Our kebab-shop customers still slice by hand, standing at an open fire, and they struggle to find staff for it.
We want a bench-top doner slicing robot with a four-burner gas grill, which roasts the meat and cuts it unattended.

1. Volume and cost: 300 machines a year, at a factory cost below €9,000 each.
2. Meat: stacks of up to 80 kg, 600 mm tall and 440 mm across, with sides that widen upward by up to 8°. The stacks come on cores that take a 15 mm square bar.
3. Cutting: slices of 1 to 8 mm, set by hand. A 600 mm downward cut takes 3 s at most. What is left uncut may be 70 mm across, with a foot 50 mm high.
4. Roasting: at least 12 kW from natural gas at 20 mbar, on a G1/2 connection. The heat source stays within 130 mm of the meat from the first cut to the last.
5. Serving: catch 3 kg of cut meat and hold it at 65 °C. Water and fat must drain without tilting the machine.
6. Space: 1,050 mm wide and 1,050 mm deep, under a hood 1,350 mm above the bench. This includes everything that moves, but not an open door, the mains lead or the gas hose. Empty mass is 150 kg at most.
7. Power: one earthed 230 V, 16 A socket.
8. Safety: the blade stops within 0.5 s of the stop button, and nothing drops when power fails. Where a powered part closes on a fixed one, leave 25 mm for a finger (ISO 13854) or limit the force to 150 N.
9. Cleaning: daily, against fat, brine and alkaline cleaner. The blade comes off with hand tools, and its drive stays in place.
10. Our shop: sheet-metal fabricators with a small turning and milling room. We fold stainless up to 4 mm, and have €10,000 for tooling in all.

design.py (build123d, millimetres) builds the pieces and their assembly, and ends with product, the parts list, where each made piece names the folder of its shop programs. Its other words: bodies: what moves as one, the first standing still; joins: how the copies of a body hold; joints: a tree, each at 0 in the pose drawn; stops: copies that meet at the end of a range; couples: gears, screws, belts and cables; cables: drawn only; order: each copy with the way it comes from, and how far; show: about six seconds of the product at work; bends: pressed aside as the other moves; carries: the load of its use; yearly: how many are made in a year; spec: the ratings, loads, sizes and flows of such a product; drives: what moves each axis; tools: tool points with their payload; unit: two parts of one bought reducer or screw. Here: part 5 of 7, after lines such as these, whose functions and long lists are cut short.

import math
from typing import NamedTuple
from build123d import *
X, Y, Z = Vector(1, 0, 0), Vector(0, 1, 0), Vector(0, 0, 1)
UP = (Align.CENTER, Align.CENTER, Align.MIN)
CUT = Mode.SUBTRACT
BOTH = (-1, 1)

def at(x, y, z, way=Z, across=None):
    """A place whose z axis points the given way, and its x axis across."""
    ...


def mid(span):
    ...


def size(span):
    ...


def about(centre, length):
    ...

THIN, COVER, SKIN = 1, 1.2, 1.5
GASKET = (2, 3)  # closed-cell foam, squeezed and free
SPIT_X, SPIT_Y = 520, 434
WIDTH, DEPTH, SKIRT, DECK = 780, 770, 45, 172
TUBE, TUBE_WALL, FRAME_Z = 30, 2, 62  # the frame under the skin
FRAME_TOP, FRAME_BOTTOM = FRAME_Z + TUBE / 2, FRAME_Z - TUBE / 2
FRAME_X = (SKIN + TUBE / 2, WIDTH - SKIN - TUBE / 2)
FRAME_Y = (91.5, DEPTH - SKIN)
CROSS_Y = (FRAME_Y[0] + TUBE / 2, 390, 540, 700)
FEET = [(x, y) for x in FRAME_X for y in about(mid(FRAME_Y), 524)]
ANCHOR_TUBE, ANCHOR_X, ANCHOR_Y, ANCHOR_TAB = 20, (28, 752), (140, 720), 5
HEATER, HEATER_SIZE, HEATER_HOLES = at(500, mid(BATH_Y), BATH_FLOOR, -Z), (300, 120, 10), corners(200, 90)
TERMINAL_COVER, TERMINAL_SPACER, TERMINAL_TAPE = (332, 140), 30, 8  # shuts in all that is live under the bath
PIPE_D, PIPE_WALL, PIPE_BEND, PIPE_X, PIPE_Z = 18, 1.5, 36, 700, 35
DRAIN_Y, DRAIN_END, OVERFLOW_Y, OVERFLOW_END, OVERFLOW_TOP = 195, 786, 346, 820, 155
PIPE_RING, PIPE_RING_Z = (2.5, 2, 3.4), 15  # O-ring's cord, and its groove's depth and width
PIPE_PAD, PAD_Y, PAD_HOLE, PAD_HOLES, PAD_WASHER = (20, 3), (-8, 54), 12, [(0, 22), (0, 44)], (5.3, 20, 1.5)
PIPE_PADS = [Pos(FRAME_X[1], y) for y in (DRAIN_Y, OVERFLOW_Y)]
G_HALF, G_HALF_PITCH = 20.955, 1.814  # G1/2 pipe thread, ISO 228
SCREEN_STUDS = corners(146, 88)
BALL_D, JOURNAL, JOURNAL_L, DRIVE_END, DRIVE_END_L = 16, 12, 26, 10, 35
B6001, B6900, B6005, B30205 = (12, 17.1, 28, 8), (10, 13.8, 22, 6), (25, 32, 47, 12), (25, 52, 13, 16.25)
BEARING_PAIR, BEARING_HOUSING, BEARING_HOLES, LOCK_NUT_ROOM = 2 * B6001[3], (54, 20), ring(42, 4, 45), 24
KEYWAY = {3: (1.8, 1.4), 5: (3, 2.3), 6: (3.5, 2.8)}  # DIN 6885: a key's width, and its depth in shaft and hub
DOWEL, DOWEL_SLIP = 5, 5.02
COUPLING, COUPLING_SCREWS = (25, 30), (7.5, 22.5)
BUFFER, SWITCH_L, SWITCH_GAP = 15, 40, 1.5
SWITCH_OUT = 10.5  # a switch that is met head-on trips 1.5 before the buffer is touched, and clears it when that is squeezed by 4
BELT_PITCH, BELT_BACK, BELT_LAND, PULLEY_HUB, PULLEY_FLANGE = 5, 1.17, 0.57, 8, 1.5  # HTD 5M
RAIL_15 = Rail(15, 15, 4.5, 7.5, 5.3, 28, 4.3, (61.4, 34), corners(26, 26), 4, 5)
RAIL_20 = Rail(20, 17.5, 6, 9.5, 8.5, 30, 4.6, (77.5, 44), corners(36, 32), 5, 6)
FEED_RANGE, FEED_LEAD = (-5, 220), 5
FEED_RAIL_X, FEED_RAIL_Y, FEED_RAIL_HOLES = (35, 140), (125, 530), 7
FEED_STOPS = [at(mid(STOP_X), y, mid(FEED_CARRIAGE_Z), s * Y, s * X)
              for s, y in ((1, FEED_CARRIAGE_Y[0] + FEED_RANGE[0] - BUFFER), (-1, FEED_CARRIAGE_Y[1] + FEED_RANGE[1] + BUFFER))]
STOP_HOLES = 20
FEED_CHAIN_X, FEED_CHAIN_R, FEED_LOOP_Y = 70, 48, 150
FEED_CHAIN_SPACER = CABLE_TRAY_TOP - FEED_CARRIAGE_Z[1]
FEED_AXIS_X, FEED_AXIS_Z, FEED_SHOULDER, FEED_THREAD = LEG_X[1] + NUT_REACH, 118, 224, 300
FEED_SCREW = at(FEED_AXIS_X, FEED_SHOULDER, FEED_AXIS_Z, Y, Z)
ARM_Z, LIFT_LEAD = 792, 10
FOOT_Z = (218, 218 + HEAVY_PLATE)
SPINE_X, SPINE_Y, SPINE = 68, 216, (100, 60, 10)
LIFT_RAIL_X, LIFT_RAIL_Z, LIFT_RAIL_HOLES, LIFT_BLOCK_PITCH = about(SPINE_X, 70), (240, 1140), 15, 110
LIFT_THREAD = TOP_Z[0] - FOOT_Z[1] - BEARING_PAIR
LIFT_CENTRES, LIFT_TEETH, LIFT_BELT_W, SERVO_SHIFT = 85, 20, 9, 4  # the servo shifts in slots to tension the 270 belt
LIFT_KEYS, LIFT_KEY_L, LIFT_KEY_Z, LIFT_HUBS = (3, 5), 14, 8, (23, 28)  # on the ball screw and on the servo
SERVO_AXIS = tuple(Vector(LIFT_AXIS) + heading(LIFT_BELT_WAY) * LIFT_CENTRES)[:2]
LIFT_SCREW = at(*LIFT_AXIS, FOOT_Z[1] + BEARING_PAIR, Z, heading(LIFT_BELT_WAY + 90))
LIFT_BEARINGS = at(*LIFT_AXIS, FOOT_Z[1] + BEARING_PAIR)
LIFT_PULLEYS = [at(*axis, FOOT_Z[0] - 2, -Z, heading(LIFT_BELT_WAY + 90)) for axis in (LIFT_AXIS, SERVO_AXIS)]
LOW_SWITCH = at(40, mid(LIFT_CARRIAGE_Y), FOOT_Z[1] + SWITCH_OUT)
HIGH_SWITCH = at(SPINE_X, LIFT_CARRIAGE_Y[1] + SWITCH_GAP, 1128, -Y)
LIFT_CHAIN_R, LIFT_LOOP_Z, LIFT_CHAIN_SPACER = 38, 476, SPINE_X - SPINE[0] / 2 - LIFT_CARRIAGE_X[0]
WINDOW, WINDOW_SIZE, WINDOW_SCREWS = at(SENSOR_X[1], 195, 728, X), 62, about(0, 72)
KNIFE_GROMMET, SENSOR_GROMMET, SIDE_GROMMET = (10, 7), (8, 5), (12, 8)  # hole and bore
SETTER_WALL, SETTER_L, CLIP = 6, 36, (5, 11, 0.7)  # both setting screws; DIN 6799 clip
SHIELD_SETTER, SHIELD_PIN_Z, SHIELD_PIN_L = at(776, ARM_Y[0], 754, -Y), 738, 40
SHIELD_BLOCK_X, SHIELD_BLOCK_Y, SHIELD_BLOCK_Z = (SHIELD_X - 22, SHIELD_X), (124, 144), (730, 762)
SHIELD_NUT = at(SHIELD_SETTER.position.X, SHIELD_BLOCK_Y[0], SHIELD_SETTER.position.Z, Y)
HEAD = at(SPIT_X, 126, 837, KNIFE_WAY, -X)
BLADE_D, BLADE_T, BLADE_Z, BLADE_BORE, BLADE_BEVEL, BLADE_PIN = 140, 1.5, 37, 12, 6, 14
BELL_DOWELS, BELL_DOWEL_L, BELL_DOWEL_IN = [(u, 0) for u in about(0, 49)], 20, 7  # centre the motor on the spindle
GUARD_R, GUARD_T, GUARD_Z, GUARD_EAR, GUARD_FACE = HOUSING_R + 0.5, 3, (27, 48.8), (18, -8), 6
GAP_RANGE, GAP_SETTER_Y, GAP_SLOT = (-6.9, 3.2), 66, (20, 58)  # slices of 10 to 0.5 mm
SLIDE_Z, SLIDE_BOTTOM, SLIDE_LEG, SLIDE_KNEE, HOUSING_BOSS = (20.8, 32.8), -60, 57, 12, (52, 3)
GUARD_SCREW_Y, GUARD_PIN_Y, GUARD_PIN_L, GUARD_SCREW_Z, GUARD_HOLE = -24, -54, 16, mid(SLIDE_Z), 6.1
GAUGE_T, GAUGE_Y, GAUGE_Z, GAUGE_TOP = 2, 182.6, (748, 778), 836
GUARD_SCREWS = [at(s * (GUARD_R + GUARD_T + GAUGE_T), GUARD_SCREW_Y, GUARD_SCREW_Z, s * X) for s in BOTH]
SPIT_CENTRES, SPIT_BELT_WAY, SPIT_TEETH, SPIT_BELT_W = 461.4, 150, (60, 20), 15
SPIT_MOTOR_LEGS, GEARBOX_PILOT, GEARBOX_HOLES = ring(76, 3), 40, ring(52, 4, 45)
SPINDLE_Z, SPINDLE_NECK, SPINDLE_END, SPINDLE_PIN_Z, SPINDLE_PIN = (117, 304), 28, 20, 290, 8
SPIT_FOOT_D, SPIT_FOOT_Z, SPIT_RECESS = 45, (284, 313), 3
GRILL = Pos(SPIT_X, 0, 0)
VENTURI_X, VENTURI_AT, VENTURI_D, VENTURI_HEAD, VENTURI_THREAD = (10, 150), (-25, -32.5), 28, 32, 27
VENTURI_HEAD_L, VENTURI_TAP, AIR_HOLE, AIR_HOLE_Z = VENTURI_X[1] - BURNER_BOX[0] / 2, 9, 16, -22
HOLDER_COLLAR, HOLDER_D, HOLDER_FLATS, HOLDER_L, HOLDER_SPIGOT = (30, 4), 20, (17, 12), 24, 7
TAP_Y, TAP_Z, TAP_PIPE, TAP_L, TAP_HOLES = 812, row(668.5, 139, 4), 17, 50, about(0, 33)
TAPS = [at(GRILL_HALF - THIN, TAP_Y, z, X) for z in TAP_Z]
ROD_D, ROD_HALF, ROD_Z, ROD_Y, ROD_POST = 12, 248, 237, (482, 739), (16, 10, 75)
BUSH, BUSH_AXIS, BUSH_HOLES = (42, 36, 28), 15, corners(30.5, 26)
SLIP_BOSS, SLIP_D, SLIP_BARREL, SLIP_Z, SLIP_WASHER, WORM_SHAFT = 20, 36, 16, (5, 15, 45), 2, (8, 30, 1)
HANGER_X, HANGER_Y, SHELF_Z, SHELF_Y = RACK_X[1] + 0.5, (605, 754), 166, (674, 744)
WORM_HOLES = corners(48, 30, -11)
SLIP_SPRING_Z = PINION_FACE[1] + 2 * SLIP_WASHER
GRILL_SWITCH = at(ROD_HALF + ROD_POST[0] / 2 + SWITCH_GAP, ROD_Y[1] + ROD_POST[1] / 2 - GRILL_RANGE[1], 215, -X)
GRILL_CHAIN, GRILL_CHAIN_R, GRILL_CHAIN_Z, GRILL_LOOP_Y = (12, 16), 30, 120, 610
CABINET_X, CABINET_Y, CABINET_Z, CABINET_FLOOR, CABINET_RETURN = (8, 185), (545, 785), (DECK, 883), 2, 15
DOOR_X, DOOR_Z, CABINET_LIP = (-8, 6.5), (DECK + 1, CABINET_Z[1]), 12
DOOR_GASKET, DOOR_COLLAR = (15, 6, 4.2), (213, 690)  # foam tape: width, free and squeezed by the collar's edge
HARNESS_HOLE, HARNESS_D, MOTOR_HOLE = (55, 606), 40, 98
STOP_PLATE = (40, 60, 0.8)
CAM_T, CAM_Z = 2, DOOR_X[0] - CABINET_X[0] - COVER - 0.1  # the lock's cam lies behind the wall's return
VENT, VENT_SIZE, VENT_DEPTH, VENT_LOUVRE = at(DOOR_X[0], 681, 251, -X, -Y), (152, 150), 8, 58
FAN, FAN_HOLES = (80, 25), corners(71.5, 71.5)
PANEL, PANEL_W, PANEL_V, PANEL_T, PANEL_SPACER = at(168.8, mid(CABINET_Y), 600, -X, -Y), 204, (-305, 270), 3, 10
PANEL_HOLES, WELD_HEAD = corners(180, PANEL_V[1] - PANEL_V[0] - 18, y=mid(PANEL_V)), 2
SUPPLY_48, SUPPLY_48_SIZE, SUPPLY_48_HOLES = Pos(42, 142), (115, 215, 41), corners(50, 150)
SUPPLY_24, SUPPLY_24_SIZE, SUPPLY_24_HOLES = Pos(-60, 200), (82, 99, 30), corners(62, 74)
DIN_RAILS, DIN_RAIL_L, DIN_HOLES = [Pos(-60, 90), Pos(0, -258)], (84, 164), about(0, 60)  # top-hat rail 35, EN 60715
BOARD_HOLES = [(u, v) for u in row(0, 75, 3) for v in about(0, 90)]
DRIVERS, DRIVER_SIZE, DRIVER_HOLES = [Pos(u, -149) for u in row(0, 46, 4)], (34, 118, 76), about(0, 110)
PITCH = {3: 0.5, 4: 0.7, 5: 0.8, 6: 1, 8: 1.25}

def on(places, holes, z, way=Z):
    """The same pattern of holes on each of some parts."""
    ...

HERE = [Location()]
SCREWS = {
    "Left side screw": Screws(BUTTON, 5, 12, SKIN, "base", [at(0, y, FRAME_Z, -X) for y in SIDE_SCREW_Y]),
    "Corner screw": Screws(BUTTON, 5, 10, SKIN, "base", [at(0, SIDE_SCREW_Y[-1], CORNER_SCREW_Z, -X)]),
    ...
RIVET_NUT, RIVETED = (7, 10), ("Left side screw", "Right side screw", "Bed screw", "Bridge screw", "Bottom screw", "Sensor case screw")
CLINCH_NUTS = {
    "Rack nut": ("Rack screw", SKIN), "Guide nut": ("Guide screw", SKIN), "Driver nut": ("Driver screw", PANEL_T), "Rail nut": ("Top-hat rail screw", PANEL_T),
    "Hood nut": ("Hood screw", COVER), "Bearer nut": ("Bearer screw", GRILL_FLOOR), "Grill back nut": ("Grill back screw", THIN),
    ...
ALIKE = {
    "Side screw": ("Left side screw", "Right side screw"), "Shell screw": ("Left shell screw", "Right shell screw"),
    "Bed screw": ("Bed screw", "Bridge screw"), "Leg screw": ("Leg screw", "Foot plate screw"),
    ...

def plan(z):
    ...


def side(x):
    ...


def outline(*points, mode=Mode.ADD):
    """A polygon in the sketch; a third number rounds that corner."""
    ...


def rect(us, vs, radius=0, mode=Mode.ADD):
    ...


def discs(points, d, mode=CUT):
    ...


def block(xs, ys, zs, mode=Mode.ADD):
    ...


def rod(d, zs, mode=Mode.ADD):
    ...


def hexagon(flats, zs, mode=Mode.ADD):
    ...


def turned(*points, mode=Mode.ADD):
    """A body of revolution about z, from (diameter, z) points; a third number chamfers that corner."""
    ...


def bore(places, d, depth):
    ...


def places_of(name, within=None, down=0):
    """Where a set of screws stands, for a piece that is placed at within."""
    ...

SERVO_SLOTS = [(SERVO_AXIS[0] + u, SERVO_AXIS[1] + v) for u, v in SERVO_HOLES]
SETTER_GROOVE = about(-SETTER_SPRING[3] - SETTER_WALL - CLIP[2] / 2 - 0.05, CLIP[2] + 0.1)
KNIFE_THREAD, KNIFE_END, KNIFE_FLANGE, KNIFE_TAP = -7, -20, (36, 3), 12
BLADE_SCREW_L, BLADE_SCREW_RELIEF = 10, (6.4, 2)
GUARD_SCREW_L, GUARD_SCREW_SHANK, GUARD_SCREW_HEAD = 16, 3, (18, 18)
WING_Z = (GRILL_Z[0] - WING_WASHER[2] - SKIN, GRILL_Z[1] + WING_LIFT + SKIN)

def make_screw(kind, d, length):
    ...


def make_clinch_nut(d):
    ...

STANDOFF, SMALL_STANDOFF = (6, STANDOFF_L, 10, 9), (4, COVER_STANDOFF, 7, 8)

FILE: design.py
def make_lock_plug():
    with BuildPart() as plug:  # with its wing knob; drawn locked
        turned((0, CAM_Z), (13, CAM_Z), (13, 12.1), (21, 12.1), (19, 30, 1), (0, 30))
        block((-3, 3), (-22, 0), (14, 28))
        block((-3.5, 3.5), (-3.5, 3.5), (CAM_Z - CAM_T, CAM_Z))
        block((-0.7, 0.7), (-4, 4), (24, 30), CUT)
        rod(4, (CAM_Z - CAM_T, -10), CUT)
    return plug.part


def make_lock_cam():
    with BuildPart() as cam:
        with BuildSketch(plan(CAM_Z)):
            outline((-8, -8, 5), (30, -8), (33, -5), (33, 8, 5), (-8, 8, 5))
            Rectangle(7, 7, mode=CUT)
        extrude(amount=-CAM_T)
        with BuildSketch(side(15)):  # the ramp on its leading edge draws the door onto its seal
            outline((-8, CAM_Z), (-19, CAM_Z - 5.5), (-19, CAM_Z - 5.5 - CAM_T), (-8, CAM_Z - CAM_T))
        extrude(amount=15)
    return cam.part


def make_switch_plate():
    with BuildPart() as plate:
        with BuildSketch():
            RectangleRounded(48, 48, 3)
        extrude(amount=6)
        rod(22, (-12, 0))
        rod(8.1, (-5, 6), CUT)
    return plate.part


def make_switch_knob():
    with BuildPart() as knob:
        turned((0, -5), (8, -5), (8, 6), (26, 6), (24, 14), (0, 14))
        with BuildSketch(plan(10)):
            RectangleRounded(9, 36, 3, rotation=-45)
        extrude(amount=20)
    return knob.part


def make_stop_button():
    with BuildPart() as button:
        turned((0, -12), (22, -12), (22, 0), (29, 0), (29, 12), (22, 12), (22, 24), (40, 26), (40, 34, 3), (0, 37))
    return button.part


def make_stop_plate():
    width, height, t = STOP_PLATE
    with BuildPart() as plate:
        with BuildSketch():
            RectangleRounded(width, height, 2)
            Circle(11.2, mode=CUT)
        extrude(amount=t)
    return plate.part


def make_contact_block(width, depth):
    with BuildPart() as contacts:  # draws its button's neck against the door
        block(about(0, width), about(0, 42), (-depth, 0))
        rod(22, (-13, 0), CUT)
    return contacts.part


def make_fan():
    across, depth = FAN
    with BuildPart() as fan:
        with BuildSketch():
            RectangleRounded(across, across, 4)
            Circle(across / 2 - 2, mode=CUT)
            Circle(17)
            with PolarLocations(27, 7):
                Rectangle(26, 5, rotation=20)
            discs(FAN_HOLES, 4.5)
        extrude(amount=depth)
        bore(on(HERE, FAN_HOLES, 0, -Z), 6, 1.5)
    return fan.part


def make_gland():
    with BuildPart() as gland:
        hexagon(24, (0, 5))
        turned((8, -9), (20, -9), (20, 5), (23, 5), (23, 22, 4), (8, 22))
        rod(8, (-9, 22), CUT)
    return gland.part


def make_door_gasket():
    width, height, _ = DOOR_GASKET
    with BuildPart() as gasket:
        with BuildSketch(side(DOOR_X[0] + COVER)):
            for s, mode in ((1, Mode.ADD), (-1, CUT)):
                rect(*[about(mid(span), length - COVER + s * width) for span, length in zip((CABINET_Y, CABINET_Z), DOOR_COLLAR)], mode=mode)
        extrude(amount=height)
    return gasket.part


def make_grommet(hole, way, sheet):
    with BuildPart() as grommet:
        turned((way, 2), (hole + 4, 2), (hole + 4, 0), (hole, 0), (hole, -sheet), (hole + 2, -sheet), (hole, -sheet - 2), (way, -sheet - 2))
    return grommet.part


def make_tie_mount(base, height, loop):
    with BuildPart() as mount:
        Box(base, base, 2, align=UP)
        with BuildSketch(Plane.XZ):
            discs([(0, height)], loop + 2, Mode.ADD)
            rect((-3, 3), (0, height), mode=Mode.ADD)
            discs([(0, height)], loop)
        extrude(amount=2, both=True)
    return mount.part


def make_plug():
    with BuildPart() as plug:  # CEE 7/7
        turned((0, -30), (11, -30), (14, 0), (36, 12), (36, 30), (0, 30))
        with Locations((-9.5, 0), (9.5, 0)):
            rod(4.8, (30, 49))
    return plug.part


def make_supply(sizes, holes, thread):
    with BuildPart() as supply:
        Box(*sizes, align=UP)
        bore(on(HERE, holes, 0, -Z), thread, 5)
    return supply.part


def make_driver():
    width, length, depth = DRIVER_SIZE
    with BuildPart() as driver:
        block(about(0, width), about(0, length), (0, 2))
        block(about(0, width), about(0, length - 18), (2, depth))
        block((0, 12), about(0, 90), (depth, depth + 10))  # plug-in terminals
        bore([Pos(0, v, 2) for v in DRIVER_HOLES], 4.5, 2)
    return driver.part


def make_din_rail(length):
    with BuildPart() as rail:
        with BuildSketch(side(-length / 2)):
            outline((-17.5, 7.5), (-17.5, 6.5), (-13.5, 6.5), (-13.5, 0), (13.5, 0), (13.5, 6.5), (17.5, 6.5), (17.5, 7.5), (12.5, 7.5), (12.5, 1), (-12.5, 1),
                    (-12.5, 7.5))
        extrude(amount=length)
        bore([Pos(u, 0, 1) for u in DIN_HOLES], 4.5, 1)
    return rail.part


def make_din_module(width, height, depth):
    with BuildPart() as module:
        with BuildSketch(side(-width / 2)):
            rect(about(0, height), (4.5, 0.7 * depth))
            rect(about(0, 0.55 * height), (4.5, depth))
            rect(about(0, 35), (6.5, 7.5), mode=CUT)
            rect(about(0, 33.6), (4.5, 6.5), mode=CUT)
        extrude(amount=width)
    return module.part


# ---------------------------------------------------------------- Places of the pieces that come more than once

FLIP = Rot(180, 0, 0)
FRAME_SIDES = [Pos(x, mid(FRAME_Y), FRAME_Z) * Rot(0, 0, turn) for x, turn in zip(FRAME_X, (180, 0))]
ROD_POSTS = [Pos(SPIT_X + s * ROD_HALF, y + k * ROD_POST[1] / 2, DECK) * Rot(0, 0, 90 + 90 * k) for s in BOTH for k, y in zip(BOTH, ROD_Y)]
ANCHOR_TABS = [Pos(x, y, ANCHOR_TUBE) * Rot(0, 0, 180 * (x < WIDTH / 2)) for x, y in FEET]
BALL_SCREWS = [FEED_SCREW, LIFT_BEARINGS]
BEARINGS = [place * Pos(0, 0, z) for place in BALL_SCREWS for z in (-B6001[3], -BEARING_PAIR)] + [HEAD * Pos(0, 0, z) for z in (B6001[3], 0)]
END_BEARINGS = [FEED_SCREW * Pos(0, 0, FEED_THREAD), LIFT_SCREW * Pos(0, 0, LIFT_THREAD)]
LOCK_NUTS = [place * at(0, 0, -BEARING_PAIR, -Z) for place in BALL_SCREWS] + [HEAD * FLIP]
SWITCHES = [stop * Pos(-STOP_HOLES / 2, 0, SWITCH_OUT) for stop in FEED_STOPS] + [LOW_SWITCH, HIGH_SWITCH, GRILL * GRILL_SWITCH]
SWITCH_SEATS = [SWITCH_OUT] * 3 + [SPINE_Y - HIGH_SWITCH.position.Y, HANGER_X - GRILL_SWITCH.position.X]
SETTERS = [HEAD * at(0, GAP_SETTER_Y, 0, -Z, -X), SHIELD_SETTER * Rot(0, 0, 180)]
VALVE = at(DRAIN_END + 4.5, DRAIN_Y, PIPE_Z, X, Z)
SERVO_FACE = at(*SERVO_AXIS, FOOT_Z[1], -Z)
SERVO_WASHERS = on(HERE, SERVO_SLOTS, FOOT_Z[0], -Z)
PANEL_STUDS = on([PANEL], PANEL_HOLES, -PANEL_T - PANEL_SPACER - WELD_HEAD)
FAN_STUDS = on([VENT], FAN_HOLES, -COVER, -Z)
RIVET_NUTS = [place for name in RIVETED for place in places_of(name, down=SCREWS[name].grip)]
WING_TABS = [Pos(0, 0, z + SKIN / 2) * Rot(0, turn, 0) * Pos(0, 0, -SKIN / 2) for turn in (180, 0) for z in (WING_Z[1] - SKIN, WING_Z[0])]
PLUG = at(250, 1010, 18, X, Z)
HEATER_STUDS = on([HEATER], HEATER_HOLES, 0)
LIFT_KEY_PLACES = [pulley * at(d / 2 - KEYWAY[key][0], 0, LIFT_KEY_Z, X, Z) for pulley, d, key in zip(LIFT_PULLEYS, (DRIVE_END, 14), LIFT_KEYS)]
PAD_STUDS = on(PIPE_PADS, PAD_HOLES, FRAME_BOTTOM, -Z)
ANCHOR_SIDES = [Pos(x - s * ANCHOR_TUBE / 2, 0, ANCHOR_TUBE / 2) for s, x in zip(BOTH, ANCHOR_X)]
ANCHOR_PLUGS = [tube * at(0, y, 0, s * Y) for s, y in zip(BOTH, ANCHOR_Y) for tube in ANCHOR_SIDES]


def belt_place(pulley, way, width):
    return Pos((pulley * Pos(0, 0, PULLEY_HUB + PULLEY_FLANGE + 1 + width / 2)).position) * Rot(0, 0, way)


def screws(piece):
    sets = [SCREWS[name] for name in ALIKE.get(piece, [piece])]
    screw = make_screw(sets[0].kind, sets[0].d, sets[0].length)
    return [like.frame * place * screw for like in sets for place in like.places]


def clinch_nuts(d):
    nut = make_clinch_nut(d)
    return [SCREWS[screw].frame * place * FLIP * nut for screw, sheet in CLINCH_NUTS.values() if SCREWS[screw].d == d
            for place in places_of(screw, down=SCREWS[screw].grip + sheet)]


def copies(piece, places):
    return [place * piece for place in places]


def shifted(places, z):
    return [place * Pos(0, 0, z) for place in places]


def in_grill(places):
    return [GRILL * place for place in places]


# ---------------------------------------------------------------- The product: its pieces, and the body of each copy

BASE, COLUMN, ARM, KNIFE, TURNS, OVEN, DOOR = ["base"], ["column"], ["arm"], ["knife"], ["spit"], ["grill"], ["door"]
GAUGE, SHIELD, FEED_SHAFT, LIFT_SHAFT, PINION = ["gauge"], ["shield"], ["feed screw"], ["lift screw"], ["pinion"]
EARTHED = BASE + DOOR + BASE
LOCK_BODIES = ["lock", "upper lock"]
TAP_BODIES = [f"tap {k + 1}" for k in range(len(TAPS))]
STEEL, ALUMINIUM, RUBBER, FOAM, SPRING_STEEL = "stainless steel 304", "aluminium 6061-T6", "rubber NBR", "foam", "stainless spring steel 301"
FINISH = {STEEL: "polished stainless steel", ALUMINIUM: "aluminium", RUBBER: "black rubber", FOAM: "black rubber"}


def made(on, material=STEEL, finish=None, **more):
    return on, {"material": material, "finish": finish or FINISH.get(material, material), **more}


def standard(on, name, finish="stainless steel"):
    return on, {"bought": name, "finish": finish}


def bought(on, name, material, finish, grams, *threads, **more):
    return on, {"bought": name, "material": material, "finish": finish, "grams": round(grams, 1), **({"threads": list(threads)} if threads else {}), **more}


def thread(male, d, zs, pitch=None, place=Location()):
    ends = [list((place * Pos(0, 0, z)).position) for z in zs]
    return {"male": male, "d": d, "pitch": pitch or PITCH[d], "from": ends[0], "to": ends[1]}


def male(d, zs, pitch=None, place=Location()):
    return thread(True, d, zs, pitch, place)


def female(d, zs, pitch=None, place=Location()):
    return thread(False, d, zs, pitch, place)


def holes(d, zs, points):
    return [female(d, zs, place=Pos(u, v)) for u, v in points]


def rail(on, kind, span, grams_a_mm):
    return bought(on, f"profile rail and carriage {kind.width}, standard, {size(span)} long", "bearing steel", "ground steel", grams_a_mm * size(span))


def rail_block(on, kind, span, grams):
    return bought(on, f"profile rail and carriage {kind.width}, standard, {size(span)} long", "bearing steel", "ground steel", grams,
                  *holes(kind.thread, (kind.top, kind.top - kind.deep), kind.holes))


def ball_screw_name(lead, length):
    return f"ball screw and nut {BALL_D} x {lead}, thread {length:g} long"


def ball_screw(on, lead, length):
    return bought(on, ball_screw_name(lead, length), "bearing steel", "bright steel", 1.5 * length + 45, male(JOURNAL, (-JOURNAL_L, -BEARING_PAIR + 1), 1))


def pulley(on, teeth, width, shaft, hub, grams, kind=""):
    return bought(on, f"timing pulley HTD 5M, {teeth} teeth, {width} mm belt, bore {shaft}{kind}", "aluminium", "aluminium", grams,
                  female(4, (shaft / 2, hub / 2), place=at(0, 0, PULLEY_HUB / 2, X)))


def weld_stud(on, d, length):
    return bought(on, f"weld stud M{d} x {length}, ISO 13918 PT, stainless A2", STEEL, "stainless steel", d * d * length / 170, male(d, (1, length)))


def nut(on, name, d, pitch, height, grams, material=STEEL, finish="stainless steel"):
    return bought(on, name, material, finish, grams, female(d, (0, height), pitch))


def standoff(count, d, length, flats, stud):
    return bought(count * BASE, f"male-female hexagon standoff M{d} x {length} + {stud}, {flats} across flats", "steel", "zinc steel", flats ** 2 * length / 160,
                  male(d, (0, -stud)), female(d, (length, length - 2 * d)))


def spacer(on, length):
    return bought(on, f"spacer sleeve 4.3 x 8 x {length:g}", "aluminium", "aluminium", length / 10)


def fuse(on, amps):
    return bought(on, f"two-level fuse terminal 4 mm2 for top-hat rail, with blade fuse 58 V DC {amps:g} A", "pa6", "black plastic", 22)


def grommet(on, hole, way):
    return bought(on, f"rubber grommet for a {hole} mm hole, {hole} x {way}", "rubber", "black rubber", hole / 12)


FEED_MOTOR_NAME = "closed-loop stepper motor NEMA 23, 80 long, 1.3 N m, 2.8 A, with encoder"
SERVO_NAME = "servo motor 60 mm, 48 V 200 W, 0.64 N m, 3000 rpm, with encoder and 24 V holding brake"
KNIFE_MOTOR_NAME = "brushless motor 57 mm, 48 V 125 W, 0.4 N m, 3000 rpm, with Hall sensors"
SPIT_MOTOR_NAME = "stepper motor NEMA 23 with planetary gearbox 10:1, 12 N m, 2.8 A"
GRILL_MOTOR_NAME = "worm gear motor 24 V 10 rpm, 3.5 N m, 58 x 40, shaft 8 x 30, with Hall encoder"
TAP_NAME, COCK_NAME = "burner gas tap M10 x 1 with flame failure device, 5 kW", "drain cock G1/2, ball valve with T handle and spout, 15 bar"
SCREEN_NAME, TAPER_NAME = "touch screen 4.3 inch, 24 V 4 W, IP65", "tapered roller bearing 30205"
HINGE_NAME, LOCK_NAME = "weld-on bullet hinge 10 x 40, stainless", "cam lock 19 x 17 with wing knob and key, cam 33"
MAIN_SWITCH_NAME, STOP_NAME = "main switch operator 22 mm, plate 48 x 48, with detents", "emergency stop button 22 mm, mushroom 40"

PIECES = {
    # Base
    "Frame side": made(2 * BASE), "Cross tube": made(4 * BASE), "Support stub": made(BASE), "Support pad": made(BASE),
    "Deck post": made(2 * BASE), "Nose rib": made(BASE), "Pipe pad": made(2 * BASE), "Pad stud": weld_stud(4 * BASE, 5, 12),
    "Pad washer": bought(4 * BASE, "large washer 5.3 x 20 x 1.5, stainless A2", STEEL, "stainless steel", 3.4),
    "Weld nut": nut(4 * BASE, "weld nut M10, DIN 929, stainless A2", 10, 1.5, 8, 10),
    "Rivet nut": bought([SCREWS[name].body for name in RIVETED for _ in SCREWS[name].places],
                        "blind rivet nut M5, knurled, flush head, stainless", STEEL, "stainless steel", 1.5, female(5, (-3, -RIVET_NUT[1]))),
    "Foot": bought(4 * BASE, "levelling foot M10 x 50, stainless", STEEL, "stainless steel", 45, male(10, (6, 56), 1.5)),
    "Upper foot nut": standard(4 * BASE, "ISO4035 M10"), "Lower foot nut": standard(4 * BASE, "ISO4035 M10"),
    "Anchor side": made(2 * BASE), "Anchor cross": made(2 * BASE), "Anchor tab": made(4 * BASE),
    "Anchor plug": bought(4 * BASE, "ribbed plug for square tube 20 x 20 x 2", "LDPE", "light grey plastic", 2),
    "Deck": made(BASE), "Nose": made(BASE), "Nose cap": made(2 * BASE), "Rear panel": made(BASE), "Left cover": made(BASE),
    "Cover block": made(BASE), "Cabinet deck": made(BASE), "Cover ledge": made(2 * BASE), "Slide cover": made(BASE, finish="black paint"),
    "Slit flap": made(BASE, RUBBER), "Flap strip": made(BASE, finish="black paint"), "Bottom cover": made(BASE),
    "Bath": made(BASE), "Bath rim": made(BASE), "Bath gasket": made(BASE, FOAM), "Bath socket": made(2 * BASE), "Standpipe": made(BASE),
    "Pipe ring": bought(2 * BASE, f"O-ring {PIPE_D - 0.5} x {PIPE_RING[0]}, food-grade FKM", "rubber FKM", "black rubber", 0.6),
    "Heater": bought(BASE, "heating plate 230 V 500 W, 300 x 120 x 10, element cast in aluminium", "aluminium", "aluminium", 980,
                     *[female(3, (0, -7), place=place) for place in places_of("Thermostat screw", HEATER, 1.5)]),

    "Heater stud": weld_stud(4 * BASE, 5, 16), "Hexagon nut": standard(4 * BASE + 4 * COLUMN, "ISO4032 M5"),
    "Thermostat": bought(BASE, "bimetal thermostat 250 V 10 A, opens at 85 C", "ceramic", "black plastic", 7),
    "Cut-out": bought(BASE, "bimetal thermal cut-out 250 V 10 A, opens at 120 C, self-holding until the mains is off", "ceramic", "black plastic", 7),
    "Terminal cover": made(BASE),
    "Terminal tape": bought(BASE, f"self-adhesive silicone foam tape {TERMINAL_TAPE} x {GASKET[1]}, to 200 C, 950 long", "silicone foam", "black rubber", 8),
    "Cover spacer": bought(4 * BASE, f"female hexagon spacer M5 x {TERMINAL_SPACER}, 10 across flats, stainless", STEEL, "stainless steel", 16,
                           female(5, (0, TERMINAL_SPACER))),
    "Cover grommet": bought(2 * BASE, "silicone grommet for an 8 mm hole, 8 x 5", "silicone", "black rubber", 0.7),
    "Drain pipe": made(BASE), "Overflow pipe": made(BASE),
    "Drain socket": bought(BASE, "weld-on socket G1/2 for 18 mm tube, stainless", STEEL, "stainless steel", 30, female(G_HALF, (15, 0), G_HALF_PITCH)),
    "Drain cock": bought(BASE, COCK_NAME, "brass", "nickel", 95, male(G_HALF, (0, 10.5), G_HALF_PITCH)),
    "Drain handle": bought(["drain handle"], COCK_NAME, "aluminium", "black paint", 8),
    "Drainer": made(BASE), "Meat pan": made(BASE), "Pan rib": made(2 * BASE), "Drip tray": made(BASE), "Tray collar": made(BASE),
    "Tray runner": made(2 * BASE),
    "Screen gasket": made(BASE, FOAM), "Lip gasket": made(BASE, FOAM), "Lip plate": made(BASE),
    "Screen": bought(BASE, SCREEN_NAME, "aluminium", "stainless steel", 330, *[male(4, (0, -9), place=Pos(p)) for p in SCREEN_STUDS]),
    "Screen glass": bought(BASE, SCREEN_NAME, "glass", "#bfeff2 plastic", 14), "Screen nut": standard(4 * BASE, "ISO4032 M4"),
    "Remote button": bought(BASE, "lit push button 12 mm, 24 V", STEEL, "stainless steel", 11, male(12, (0, -14), 0.75)),
    "Remote eye": bought(BASE, "infrared receiver 38 kHz in a 6 mm panel bezel, 5 V", "pc", "black plastic", 1),
    "Button nut": nut(BASE, "panel nut M12 x 0.75", 12, 0.75, 3, 1.5),
    "Side grommet": grommet(BASE, *SIDE_GROMMET),
    # Feed and lift
    "Feed bed": made(BASE, ALUMINIUM), "Feed carriage": made(COLUMN, ALUMINIUM), "Leg": made(COLUMN),
    "Feed rail": rail(2 * BASE, RAIL_20, FEED_RAIL_Y, 2.21), "Feed block": rail_block(4 * COLUMN, RAIL_20, FEED_RAIL_Y, 300),
    "Feed motor plate": made(BASE, ALUMINIUM), "Feed bearing plate": made(BASE, ALUMINIUM), "Feed end plate": made(BASE, ALUMINIUM),
    "Stop block": made(2 * BASE, ALUMINIUM), "Gusset": made(2 * COLUMN, ALUMINIUM), "Plain washer": standard(20 * COLUMN, "ISO7089 M5"),
    "Cover standoff": standoff(2, *SMALL_STANDOFF), "Cable tray": made(BASE), "Upright dowel": standard(3 * BASE, f"ISO2338 {DOWEL}x14"),
    "Chain end": bought(BASE + 2 * COLUMN + ARM, f"end bracket with cable clamp, of energy chains 16 x 24, R{FEED_CHAIN_R} and R{LIFT_CHAIN_R}",
                        "pa6", "black plastic", 5),
    "Grill chain end": bought(BASE + OVEN, f"end bracket with cable clamp, of energy chain 12 x 16, R{GRILL_CHAIN_R}", "pa6", "black plastic", 4),
    "Chain nut": standard(2 * OVEN, "ISO4032 M4"),
    "Feed chain spacer": spacer(2 * COLUMN, FEED_CHAIN_SPACER), "Lift chain spacer": spacer(2 * COLUMN, LIFT_CHAIN_SPACER),
    "Buffer": bought(2 * BASE + 2 * COLUMN, "rubber buffer 15 x 15, stud M4 x 8", "rubber", "black rubber", 5.3, male(4, (0, -8))),
    "Limit switch": bought(2 * BASE + 2 * COLUMN + OVEN, "inductive proximity switch M8 x 1, 24 V, PNP, 6 mm on any metal", "brass", "nickel", 14,
                           male(8, (0, -SWITCH_L), 1)),
    "Switch nut": standard(2 * BASE + 2 * COLUMN + OVEN, "ISO4035 M8x1"),
    "Feed ball screw": ball_screw(FEED_SHAFT, FEED_LEAD, FEED_THREAD), "Lift ball screw": ball_screw(LIFT_SHAFT, LIFT_LEAD, LIFT_THREAD),
    "Feed ball nut": bought(COLUMN, ball_screw_name(FEED_LEAD, FEED_THREAD), "bearing steel", "grey steel", 220),
    "Lift ball nut": bought(ARM, ball_screw_name(LIFT_LEAD, LIFT_THREAD), "bearing steel", "grey steel", 241),
    "Nut housing": made(COLUMN + ARM, ALUMINIUM), "Bearing housing": made(BASE + COLUMN, ALUMINIUM),
    "Bearing outer ring": standard(2 * BASE + 2 * COLUMN + 2 * ARM, "BEARING 6001", "ground steel"),
    "Bearing inner ring": standard(2 * FEED_SHAFT + 2 * LIFT_SHAFT + 2 * KNIFE, "BEARING 6001", "ground steel"),
    "End bearing outer ring": standard(BASE + COLUMN, "BEARING 6900", "ground steel"),
    "End bearing inner ring": standard(FEED_SHAFT + LIFT_SHAFT, "BEARING 6900", "ground steel"),
    "Lock nut": nut(FEED_SHAFT + LIFT_SHAFT + KNIFE, "self-locking thin nut M12 x 1, all-metal, stainless", 12, 1, 6, 8),
    "Coupling": bought(FEED_SHAFT + KNIFE, "jaw coupling 25 x 30, bores 8 and 10, 5 N m", "aluminium", "aluminium", 32,
                       *[female(4, (d / 2, COUPLING[0] / 2), place=at(0, 0, z, X)) for d, z in zip((8, DRIVE_END), COUPLING_SCREWS)]),
    "Feed motor": bought(BASE, FEED_MOTOR_NAME, "steel", "black paint", 900), "Feed motor shaft": bought(FEED_SHAFT, FEED_MOTOR_NAME, "steel", "steel", 20),
    "Foot plate": made(COLUMN, ALUMINIUM), "Top plate": made(COLUMN, ALUMINIUM), "Spine": made(COLUMN, ALUMINIUM, "black anodised aluminium"),
    "Column post": made(2 * COLUMN, ALUMINIUM), "Sill": made(COLUMN, ALUMINIUM), "Lift carriage": made(ARM, ALUMINIUM),
    "Lift rail": rail(2 * COLUMN, RAIL_15, LIFT_RAIL_Z, 1.45), "Lift block": rail_block(4 * ARM, RAIL_15, LIFT_RAIL_Z, 180),
    "Servo": bought(COLUMN, SERVO_NAME, "steel", "black paint", 1400), "Servo shaft": bought(["servo rotor"], SERVO_NAME, "steel", "steel", 65),
    "Lift pulley": pulley(LIFT_SHAFT, LIFT_TEETH, LIFT_BELT_W, DRIVE_END, LIFT_HUBS[0], 34, " with keyway"),
    "Servo pulley": pulley(["servo rotor"], LIFT_TEETH, LIFT_BELT_W, 14, LIFT_HUBS[1], 31, " with keyway, one flange"),
    **{name: bought(on, f"parallel key {key} x {key} x {LIFT_KEY_L}, DIN 6885 A", "steel C45", "steel", key * key / 10)
       for name, on, key in zip(("Lift key", "Servo key"), (LIFT_SHAFT, ["servo rotor"]), LIFT_KEYS)},
    "Lift belt": bought(COLUMN, "timing belt HTD 5M, 9 wide, endless, 270 long", "rubber", "black rubber", 8.3, flexible=True),
    "Left shell": made(COLUMN), "Right shell": made(COLUMN), "Column cap": made(COLUMN), "Column floor": made(COLUMN),
    "Slot lip": made(2 * COLUMN, RUBBER), "Slot sill": made(COLUMN, ALUMINIUM), "Lip holder": made(2 * COLUMN, "aluminium 6063-T6", "aluminium"),
    # Arm and knife
    "Arm tube": made(ARM), "Arm end": made(ARM), "Neck": made(ARM), "Neck flange": made(ARM),
    "Cradle grommet": grommet(ARM, *KNIFE_GROMMET), "Sensor grommet": grommet(ARM, *SENSOR_GROMMET),
    "Knife connector": bought(ARM + COLUMN, "keyed plug and socket, 3 poles of 10 A and 5 signal poles, IP67", "pa6", "black plastic", 6),
    "Sensor connector": bought(COLUMN, "keyed plug and socket M8, 4 poles, IP67", "pa6", "black plastic", 5),
    "Plug clip": bought(COLUMN, "twin snap clip for 12 mm round plugs, screw mount M4", "pa6", "black plastic", 2),
    "Lead clamp": bought(ARM, "twin cable saddle for leads of 6 and 4.5, screw mount M4", "pa6", "black plastic", 2),
    "Sensor case": made(ARM), "Sensor hood": made(ARM),
    "Laser sensor": bought(ARM, "laser distance sensor 24 V 2 W, 0 to 10 V, 600 mm, with M8 socket", "aluminium", "black plastic", 240,
                           *holes(4, (-COVER, -COVER - 9), [(u, 0) for u in WINDOW_SCREWS])),
    "Shield": made(SHIELD), "Mark plate": made(SHIELD), "Shield hook": made(SHIELD), "Shield lug": made(ARM),
    "Shield block": made(SHIELD, threads=[female(6, (0, size(SHIELD_BLOCK_Y)), place=SHIELD_NUT)]),
    "Shield stud": weld_stud(2 * SHIELD, 4, 30), "Shield nut": standard(2 * SHIELD, "ISO4032 M4"),
    "Shield pin": bought(ARM, f"shoulder screw 6 x {SHIELD_PIN_L}, M5, ISO 7379, stainless", STEEL, "stainless steel", 13, male(5, (0, -9.5))),
    "Setting screw": made(["gap screw", "shield screw"], "stainless steel 420", FINISH[STEEL], threads=[male(6, (SETTER_GROOVE[0], -SETTER_L))]),
    "Setting spring": bought(2 * ARM, "wave spring washer for bearing 625, 15.6 x 12.8 x 0.2, 20 N", SPRING_STEEL, "stainless steel", 0.1, flexible=True),
    "Setting clip": standard(["gap screw", "shield screw"], "DIN6799 5"),
    "Cradle": made(ARM), "Head plate": made(ARM), "Bell": made(ARM, ALUMINIUM), "Knife housing": made(ARM),
    "Knife seal": bought(ARM, "rotary shaft seal 15 x 26 x 7, type A, food-grade FKM", "rubber", "black rubber", 5.5),
    "Knife spindle": made(KNIFE, threads=[female(8, (BLADE_Z + BLADE_T, BLADE_Z + BLADE_T - KNIFE_TAP))]), "Blade pin": standard(KNIFE, "ISO2338 3x5"),
    "Blade": made(KNIFE, "stainless steel 420", "ground steel"), "Blade screw": made(KNIFE, threads=[male(8, (0, -BLADE_SCREW_L))]),
    "Knife motor": bought(ARM, KNIFE_MOTOR_NAME, "steel", "black paint", 930), "Knife motor shaft": bought(KNIFE, KNIFE_MOTOR_NAME, "steel", "steel", 20),
    "Bell dowel": standard(2 * ARM, f"ISO2338 {DOWEL}x{BELL_DOWEL_L}"),
    "Guide bush": made(ARM, "phosphor bronze", "bronze"), "Steady bush": made(ARM, "phosphor bronze", "bronze"),
    "Guard slide": made(GAUGE, threads=[female(6, SLIDE_Z, place=Pos(0, GAP_SETTER_Y)),
                                        *[female(6, (-GAUGE_T - GUARD_T, SLIDE_LEG - GUARD_R - GAUGE_T - GUARD_T), place=place) for place in GUARD_SCREWS]]),
    "Guide pin": bought(2 * GAUGE, "hardened stainless dowel 8 x 60, tapped M5, ISO 8735", "stainless steel 420", "ground steel", 22, female(5, (0, 10))),
    "Guard pin": standard(2 * GAUGE, f"ISO2338 {DOWEL}x{GUARD_PIN_L}"), "Guard band": made(GAUGE), "Guard face": made(GAUGE), "Gauge": made(GAUGE),
    "Guard screw": made(2 * GAUGE, threads=[male(6, (-GUARD_SCREW_SHANK, -GUARD_SCREW_L))]), "Motor cover": made(ARM),
    # Spit
    "Spit bridge": made(BASE, ALUMINIUM), "Spit standoff": standoff(3, *STANDOFF), "Motor standoff": standoff(3, *STANDOFF),
    "Spit plate": made(BASE), "Spit housing": made(BASE, ALUMINIUM), "Spit motor plate": made(BASE, ALUMINIUM),
    "Taper cup": bought(BASE, TAPER_NAME, "bearing steel 100Cr6", "ground steel", 50),
    "Taper cone": bought(TURNS, TAPER_NAME, "bearing steel 100Cr6", "ground steel", 100),
    "Spit bearing outer ring": standard(BASE, "BEARING 6005", "ground steel"), "Spit bearing inner ring": standard(TURNS, "BEARING 6005", "ground steel"),
    "Spit seal": bought(BASE, "rotary shaft seal 30 x 52 x 7, type A, food-grade FKM", "rubber", "black rubber", 19),
    "Spit spindle": made(TURNS), "Spit key": bought(TURNS, "parallel key 6 x 6 x 20, DIN 6885 A", "steel C45", "steel", 5.3),
    "Drive pin": standard(TURNS, f"ISO2338 {SPINDLE_PIN}x{SPIT_FOOT_D}"),
    "Spit pulley": pulley(TURNS, SPIT_TEETH[0], SPIT_BELT_W, SPINDLE_END, 40, 370), "Gearbox pulley": pulley(["spit rotor"], SPIT_TEETH[1], SPIT_BELT_W, 14, 25, 41),
    "Spit belt": bought(BASE, "timing belt HTD 5M, 15 wide, endless, 1125 long", "rubber", "black rubber", 57, flexible=True),
    "Spit motor": bought(BASE, SPIT_MOTOR_NAME, "steel", "black paint", 1900, *holes(5, (0, -10), GEARBOX_HOLES)),
    "Spit motor shaft": bought(["spit rotor"], SPIT_MOTOR_NAME, "steel", "steel", 70),
    "Pedestal": made(BASE), "Hub shell": made(BASE), "Hub cap": made(TURNS),
    "Spit foot": made(TURNS), "Spit bar": made(TURNS), "Spit tip": made(TURNS), "Meat plate": made(TURNS),
    "Support foot": made(BASE), "Support post": made(BASE), "Support slant": made(BASE), "Support beam": made(BASE), "Support end": made(BASE),
    "Keeper guide": made(BASE), "Keeper dowel": standard(BASE, "ISO2338 8x20"), "Keeper bracket": made(BASE), "Keeper lug": made(2 * BASE),
    "Keeper screw": bought(BASE, "knurled thumb screw M8 x 20, head 30 x 14, stainless", STEEL, "stainless steel", 53, male(8, (0, -20))),
    "Keeper": made(["keeper"]), "Keeper bush": bought(["keeper"], "wrapped composite bush 14 x 16 x 15", "PTFE-lined bronze", "bronze", 5),
    # Grill
    "Rod post": made(4 * BASE),
    "Guide rod": bought(2 * BASE, f"hardened stainless shaft 12 h6 x {size(ROD_Y)}, ends tapped M5", "stainless steel 420", "ground steel", 225,
                        female(5, (0, 14)), female(5, (size(ROD_Y), size(ROD_Y) - 14))),
    "Ball bush": bought(4 * OVEN, "housed linear ball bush 12, block 42 x 36 x 28, 410 N", "aluminium", "aluminium", 102, *holes(5, (0, 12), BUSH_HOLES)),
    "Trolley": made(OVEN), "Trolley rib": made(OVEN), "Bearer": made(2 * OVEN), "Grill floor": made(OVEN), "Grill right side": made(OVEN),
    "Grill left side": made(OVEN), "Grill roof": made(OVEN), "Grill back": made(OVEN), "Burner frame": made(OVEN),
    "Burner box": made(4 * OVEN), "Plaque seat": made(4 * OVEN),
    "Plaque": bought(8 * OVEN, "ceramic radiant burner plaque 97 x 140 x 13, 1.75 kW", "ceramic", "#ff8a14 ceramic", 190),
    "Burner gasket": bought(4 * OVEN, "ceramic fibre burner gasket 200 x 144 x 2.8", "ceramic fibre felt", "#d9480f felt", 2),
    "Plaque bed": bought(4 * OVEN, "ceramic fibre twin-plaque gasket 200 x 144 x 2.8", "ceramic fibre felt", "#d9480f felt", 3),
    "Plaque packing": bought(4 * OVEN, "ceramic fibre strip 11 x 2.8, 830 long", "ceramic fibre felt", "#d9480f felt", 4),
    "Venturi": made(4 * OVEN, threads=[female(VENTURI_THREAD, (0, -VENTURI_TAP), 1)]),
    "Jet holder": made(4 * OVEN, "brass C360", "brass", threads=[male(VENTURI_THREAD, (0, -HOLDER_SPIGOT), 1)]),
    "Jet": bought(4 * OVEN, "gas jet M8 x 1, bore 1.35, natural gas", "brass", "brass", 5, male(8, (0, -6), 1)),
    **{f"{n} gas pipe": made(OVEN, "copper") for n in ("First", "Second", "Third", "Fourth")},
    "Pipe screw": bought(4 * OVEN, "compression screw M10 x 1, for 6 mm tube", "brass", "brass", 5, male(10, (0, 9), 1)),
    "Olive": bought(4 * OVEN, "double-cone olive for 6 mm tube", "brass", "brass", 0.9),
    "Outlet nut": nut(4 * OVEN, "compression nut M10 x 1 with olive, for 6 mm tube", 10, 1, 8, 7, "brass", "brass"),
    "Inlet nut": nut(4 * OVEN, "compression nut M10 x 1 with olive, for 6 mm tube", 10, 1, 8, 7, "brass", "brass"),
    "Gas tap": bought(4 * OVEN, TAP_NAME, "aluminium", "aluminium", 115, *holes(4, (0, -6), [(u, 0) for u in TAP_HOLES]),
                      *[male(10, (s * TAP_L / 2, s * (TAP_L / 2 - 9)), 1, at(0, 0, -TAP_PIPE, X)) for s in BOTH]),
    "Tap plug": bought(TAP_BODIES, TAP_NAME, "brass", "brass", 25),
    "Gas knob": bought(TAP_BODIES, "gas control knob 50, push-on, with a steel spring sleeve, D bore 8", "bakelite", "black plastic", 24),
    "Manifold": made(OVEN), "Manifold cap": made(OVEN), "Gas stub": made(4 * OVEN), "Gas inlet": made(OVEN),
    "Inlet back nut": nut(OVEN, "back nut G1/2, stainless", G_HALF, G_HALF_PITCH, 7, 16),
    "Thermocouple": bought(4 * OVEN, "flame thermocouple M6 with lead and M8 x 1 nut, 30 mV", "copper", "copper", 4, male(6, (0, 7))),
    "Thermocouple nut": standard(4 * OVEN, "ISO4035 M6"), "Grill handle": made(OVEN),
    "Left wing": made(["left wing"]), "Right wing": made(["right wing"]), "Wing tab": made(2 * ["left wing"] + 2 * ["right wing"]),
    "Wing spring": bought(2 * OVEN, "wave spring washer 10.5 x 21 x 1, 2.1 high when free, DIN 137 B", SPRING_STEEL, "stainless steel", 2),
    "Wing bush": made(2 * OVEN, "brass C360", "brass"),
    "Wing washer": bought(2 * OVEN, "PTFE washer 10.5 x 20 x 2", "PTFE", "white plastic", 1),
    "Rack": made(BASE), "Rack spacer": bought(3 * BASE, "spacer sleeve 5.3 x 10 x 8, stainless", STEEL, "stainless steel", 3.6), "Hanger": made(OVEN),
    "Grill motor": bought(OVEN, GRILL_MOTOR_NAME, "zinc alloy", "zinc alloy", 400, *holes(4, (0, -6), WORM_HOLES)),
    "Grill motor shaft": bought(PINION, GRILL_MOTOR_NAME, "steel", "steel", 22), "Pinion": made(PINION, "brass C360", "brass"),
    "Slip hub": made(PINION, threads=[male(SLIP_BARREL, (SLIP_SPRING_Z - 1, SLIP_Z[2]), 1.5)]),
    "Friction washer": bought(2 * PINION, "friction washer 16 x 36 x 2, for a slip hub", "phenolic laminate", "brown plastic", 3),
    "Pressure washer": bought(PINION, "plain washer 16 x 36 x 2, stainless", STEEL, "stainless steel", 13),
    "Slip spring": bought(PINION, "disc spring 31.5 x 16.3 x 0.8, 1.85 high when free, DIN 2093 C", SPRING_STEEL, "stainless steel", 3.6),
    "Slip nut": nut(PINION, "self-locking thin nut M16 x 1.5, all-metal, stainless", SLIP_BARREL, 1.5, 8, 19),
    "Drive box": made(OVEN), "Box knob": bought(OVEN, "star knob 40, stud M8 x 10", "bakelite", "black plastic", 28, male(8, (0, -10))),
    "Pull rod": made(OVEN), "Pull rod nut": standard(2 * OVEN, "ISO4032 M8"),
    "Pull knob": bought(OVEN, "star knob 40, tapped M8", "bakelite", "black plastic", 24, female(8, (0, 14))), "Rod guide": made(BASE),
    # Cabinet
    "Cabinet pillar": made(4 * BASE, ALUMINIUM), "Cabinet floor": made(BASE), "Cabinet wall": made(BASE), "Cabinet top": made(BASE),
    "Floor grommet": grommet(BASE, HARNESS_D, HARNESS_D - 6),
    "Door gasket": bought(DOOR, "self-adhesive EPDM foam tape 15 x 6, 1800 long", FOAM, "black rubber", 21), "Door collar": made(2 * BASE),
    "Door": made(DOOR), "Vent": made(DOOR),
    "Hinge pin": bought(2 * BASE, HINGE_NAME, STEEL, "stainless steel", 14), "Hinge cap": bought(2 * DOOR, HINGE_NAME, STEEL, "stainless steel", 9),
    "Lock barrel": bought(2 * DOOR, LOCK_NAME, "zinc alloy", "black paint", 45, male(19, (0, -17), 1)),
    "Lock plug": bought(LOCK_BODIES, LOCK_NAME, "zinc alloy", "black paint", 50, female(4, (CAM_Z - CAM_T, -10))),
    "Lock cam": bought(LOCK_BODIES, "lock cam 33 with ramp, square 7", "steel", "zinc steel", 12), "Lock barrel nut": nut(2 * DOOR, "panel nut M19 x 1", 19, 1, 3, 3),
    "Main switch": bought(DOOR, MAIN_SWITCH_NAME, "abs", "light grey plastic", 18, male(22, (0, -12), 1)),
    "Main switch knob": bought(["main switch"], MAIN_SWITCH_NAME, "pa6", "black plastic", 9),
    "Main contacts": bought(DOOR, "rotary cam main switch 230 V 16 A, 2-pole, with ring nut M22", "pa6", "black plastic", 60, female(22, (0, -13), 1)),
    "Stop button": bought(DOOR, STOP_NAME, "pa6", "red plastic", 28, male(22, (0, -12), 1)),
    "Stop plate": bought(DOOR, "yellow backing plate 40 x 60, for a 22 mm emergency stop", "abs", "yellow plastic", 2),
    "Stop contacts": bought(DOOR, "contact block with ring nut M22, 2 NC, 10 A", "pa6", "black plastic", 32, female(22, (0, -13), 1)),
    "Fan": bought(DOOR, "fan 80 x 25, 24 V 2 W", "pbt", "black plastic", 75), "Fan stud": weld_stud(4 * DOOR, 4, 30), "Fan nut": standard(4 * DOOR, "ISO4032 M4"),
    "Gland": bought(BASE, "cable gland M20 x 1.5 with strain relief", "pa6", "black plastic", 10, male(20, (0, -9), 1.5)),
    "Gland nut": nut(BASE, "gland lock nut M20 x 1.5", 20, 1.5, 4, 1, "pa6", "black plastic"),
    "Plug": bought(BASE, "earthed mains plug CEE 7/7, 250 V 16 A", "pvc", "black plastic", 45),
    **{name: bought(on, "weld screw M6 x 20, DIN 34817, stainless A2", STEEL, "stainless steel", 7, male(6, (WELD_HEAD, WELD_HEAD + 20)))
       for name, on in (("Cabinet stud", 4 * BASE), ("Earth stud", EARTHED))},
    "Cabinet nut": standard(4 * BASE, "ISO4032 M6"), "Earth nut": standard(EARTHED, "ISO4032 M6"),
    "Panel spacer": bought(4 * BASE, f"spacer sleeve 6.4 x 12 x {PANEL_SPACER}", "aluminium", "aluminium", 2.2),
    "Cable tie mount": bought(BASE + DOOR + OVEN, "self-adhesive cable tie mount 25 x 25, with tie", "pa6", "black plastic", 2),
    "Earth lock washer": bought(EARTHED, "toothed lock washer M6, DIN 6798 A", STEEL, "stainless steel", 0.3),
    "Earth lug": bought(EARTHED, "ring terminal M6 for the earth wire", "copper", "tin", 1.5), "Panel": made(BASE, "aluminium 5052-H32", "aluminium"),
    "Large supply": bought(BASE, "enclosed power supply 230 V to 48 V 21 A, 1000 W, constant-current limit", "aluminium", "aluminium", 1300,
                           *holes(4, (0, 5), SUPPLY_48_HOLES)),
    "Small supply": bought(BASE, "enclosed power supply 230 V to 24 V 3.2 A, 75 W", "aluminium", "aluminium", 230, *holes(3, (0, 5), SUPPLY_24_HOLES)),
    **{name: bought(BASE, f"top-hat rail 35 x 7.5, EN 60715, {length} long", "steel", "zinc steel", 0.35 * length)
       for name, length in zip(("Top-hat rail", "Long top-hat rail"), DIN_RAIL_L)},
    "Breaker": bought(BASE, "circuit breaker with residual current trip, 2-pole, 230 V C10, 30 mA", "pa6", "light grey plastic", 200),
    "Contactor": bought(2 * BASE, "contactor 2-pole 25 A with mirror contact, coil 24 V 2 W", "pa6", "light grey plastic", 135),
    "Safety relay": bought(BASE, "safety relay 24 V 2 W, two channels, instant and delayed contacts, feedback loop", "pa6", "yellow plastic", 190),
    "Heater relay": bought(BASE, "installation relay 2-pole 230 V 16 A, coil 24 V 1 W", "pa6", "light grey plastic", 90),
    "Terminals": bought(BASE, "terminal blocks 2.5 mm2, 15 ways, for top-hat rail", "pa6", "grey plastic", 110),
    "Bus fuse": fuse(BASE, 1), "Stepper fuse": fuse(2 * BASE, 3), "Lift fuse": fuse(BASE, 10), "Knife fuse": fuse(BASE, 7.5),
    "Board standoff": standard(len(BOARD_HOLES) * BASE, "STANDOFF M3x10"), "Controller": made(BASE, "FR4", "green"),
    "Stepper driver": bought(2 * BASE, "stepper driver 48 V 4.2 A, step and direction, with encoder input, torque limit and alarm", "aluminium", "black paint", 280),
    "Servo driver": bought(BASE, "servo driver 48 V 10 A, 20 A peak, step and direction, with torque limit, alarm and brake contact", "aluminium", "black paint", 300),
    "Knife driver": bought(BASE, "brushless motor driver 48 V 8 A, with run input, speed output and braking resistor", "aluminium", "black paint", 280),
    **{name: standard(len(s.places) * [s.body], f"{s.kind} M{s.d}x{s.length:g}") for name, s in SCREWS.items()},
    **{name: standard(len(SCREWS[screw].places) * [SCREWS[screw].body], f"CLINCH M{SCREWS[screw].d}") for name, (screw, _) in CLINCH_NUTS.items()},
}


PIECE_OF = {name: name for name in PIECES} | {name: piece for piece, names in ALIKE.items() for name in names}


def numbered(name):
    """The copies of a set, which follow those of the like sets before it."""
    piece = PIECE_OF[name]
    sets = [like for like in ALIKE.get(piece, [name]) for _ in PIECES[like][0]]
    return [f"{piece}-{k}" for k, like in enumerate(sets, 1) if like == name]


def every(*names):
    """The copies of these pieces or sets; a name that ends in a number is one copy."""
    return [copy for name in names for copy in (numbered(name) if name in PIECES else [name])]


def some(name, *numbers):
    return [f"{name}-{k}" for k in numbers]


BODIES = {}
for piece, (bodies, _) in PIECES.items():
    for copy, body in zip(every(piece), bodies):
        BODIES.setdefault(body, []).append(copy)


def join(how, *pairs):
    """Each copy of the first to each of the second."""
    return [[a, b, how] for first, second in pairs for a in every(first) for b in every(second)]


def join_in_turn(how, firsts, seconds):
    return [[a, b, how] for a, b in zip(firsts, seconds)]


def riveted_tube(point):
    if point.Z > DECK:
        return "Arm tube-1"
    return f"Cross tube-{CROSS_Y.index(round(point.Y, 1)) + 1}" if abs(point.Z - FRAME_Z) > 1 else f"Frame side-{1 + (point.X > WIDTH / 2)}"


FUSE_NAMES = ("Bus fuse", "Stepper fuse", "Lift fuse", "Knife fuse")
JOINS = [
    *join("weld", ("Cross tube", "Frame side"), ("Support stub", "Cross tube-4"), ("Support pad", "Support stub"), ("Anchor cross", "Anchor side"),
          ("Nose", "Deck"), ("Nose cap", "Nose"), ("Nose cap-2", "Deck"), ("Rear panel", "Deck"), ("Pedestal", "Deck"),
          ("Nose rib", "Frame side-1"), ("Pad stud", "Frame side-2"), ("Drain pipe", "Pipe pad-1"), ("Overflow pipe", "Pipe pad-2"),
          ("Cover block", "Rear panel"), ("Cover ledge-1", "Nose"), ("Cover ledge-2", "Cabinet deck"), ("Bath rim", "Bath"), ("Bath socket", "Bath"), ("Heater stud", "Bath"),
          ("Standpipe", "Bath"), ("Drain socket", "Drain pipe"), ("Tray collar", "Drip tray"), ("Tray runner", "Drip tray"),
          ("Pan rib", "Meat pan"), ("Column floor", "Left shell"), ("Shield hook", "Shield"), ("Arm end", "Arm tube"),
          ("Neck", "Arm tube"), ("Neck flange", "Neck"), ("Shield lug", "Arm tube"), ("Cradle", "Arm tube"), ("Head plate", "Cradle"),
          ("Shield stud", "Shield"), ("Mark plate", "Shield"), ("Guard face", "Guard band"), ("Spit bar", "Spit foot"),
          ("Spit tip", "Spit bar"),
          ("Support post", "Support foot"), ("Support slant", "Support post"), ("Support beam", "Support slant"), ("Support end", "Support beam"),
          ("Keeper guide", "Support end"), ("Keeper lug", "Keeper bracket"), ("Trolley rib", "Trolley"), ("Bearer", "Trolley"),
          *[(wall, other) for wall in ("Grill left side", "Grill right side") for other in ("Grill floor", "Grill roof", "Burner frame")],
          ("Manifold cap", "Manifold"), ("Gas inlet", "Manifold"), ("Gas stub", "Manifold"),
          ("Cabinet wall", "Cabinet floor"), ("Cabinet top", "Cabinet wall"), ("Door collar", "Cabinet wall"),
          ("Hinge pin", "Cabinet wall"), ("Cabinet stud", "Cabinet wall"), ("Hinge cap", "Door"), ("Vent", "Door"), ("Fan stud", "Door")),
    *join_in_turn("weld", every("Weld nut"), some("Frame side", 1, 1, 2, 2)), *join_in_turn("weld", every("Anchor tab"), some("Anchor side", 1, 1, 2, 2)),
    *join_in_turn("weld", every("Wing tab"), every("Left wing", "Left wing", "Right wing", "Right wing")),
    *join_in_turn("weld", every("Deck post"), every("Cross tube")), *join_in_turn("weld", every("Earth stud"), every("Cabinet wall", "Door", "Bath")),
    *join_in_turn("weld", every("Plaque seat", "Venturi"), every("Burner box", "Burner box")),
    *join_in_turn("crimp", every("Rivet nut"), [riveted_tube(place.position) for place in RIVET_NUTS]),
    *join("press", ("Driver nut", "Panel"), ("Rail nut", "Panel"), ("Keeper bush", "Keeper"),
          ("Rack nut", "Deck"), ("Guide nut", "Deck"), ("Hood nut", "Sensor case"), ("Bearer nut", "Grill floor"),
          ("Lower wing nut", "Grill floor"), ("Upper wing nut", "Grill roof"), ("Board standoff", "Panel"), ("Knife seal", "Knife housing"),
          ("Blade pin", "Knife spindle"), ("Taper cup", "Spit housing"), ("Spit seal", "Spit housing"), ("Taper cone", "Spit spindle"),
          ("Drive pin", "Spit spindle"), ("Keeper dowel", "Keeper guide"), ("Flap nut", "Slide cover"), ("Bath nut", "Deck"), ("Tray chain nut", "Cable tray"),
          ("Upright dowel", "Feed bed"), ("Bell dowel", "Knife housing"), ("Guide bush", "Knife housing"), ("Guide pin", "Guard slide"),
          ("Steady bush", "Knife housing"), ("Guard pin", "Guard slide"), ("Side chain nut", "Deck")),
    *join_in_turn("press", every("Anchor plug"), every("Anchor side", "Anchor side")),
    *join_in_turn("press", every("Grill back nut"), 3 * every("Grill left side") + 3 * every("Grill right side")),
    *join_in_turn("press", every("End bearing inner ring", "Gas knob"), every("Feed ball screw", "Lift ball screw", "Tap plug")),
    *join("glue", ("Door gasket", "Door"), ("Terminal tape", "Bath"), ("Remote eye", "Lip plate"), ("Spit bearing inner ring", "Spit spindle")),
    *join_in_turn("glue", every("Cable tie mount"), every("Cabinet wall", "Door", "Hanger")),
    *join("snap", ("Side grommet", "Deck"), ("Floor grommet", "Cabinet deck"), ("Sensor grommet", "Arm tube"), ("Cradle grommet", "Cradle"),
          ("Cover grommet", "Terminal cover"), ("Knife connector-2", "Plug clip"), ("Sensor connector", "Plug clip"),
          ("Breaker", "Top-hat rail"), ("Contactor", "Top-hat rail"),
          *[(name, "Long top-hat rail") for name in ("Terminals", "Safety relay", "Heater relay", *FUSE_NAMES)]),
    *join_in_turn("crimp", every("Inlet nut", "Outlet nut", "Olive"),
                  every("Gas stub", *2 * [f"{n} gas pipe" for n in ("First", "Second", "Third", "Fourth")])),
    *join("rests", ("Drainer", "Bath rim"), ("Meat pan", "Drainer"), ("Tray runner", "Deck"), ("Spit foot", "Spit spindle"), ("Meat plate", "Spit foot")),
]


# ---------------------------------------------------------------- Order of assembly

def put(*names, way=Z, travel=None, **more):
    """One step; a group goes by its name after an @."""
    return [{"put": every(*names), "from": list(way), **({"travel": travel} if travel else {}), **more}]


def lay(*names):
    return [{"put": every(*names)}]


def along(path, *names):
    return [{"put": every(*names), "path": [list(move) for move in path]}]


def in_place(how, *names):
    return [{"put": every(*names), "in_place": how}]
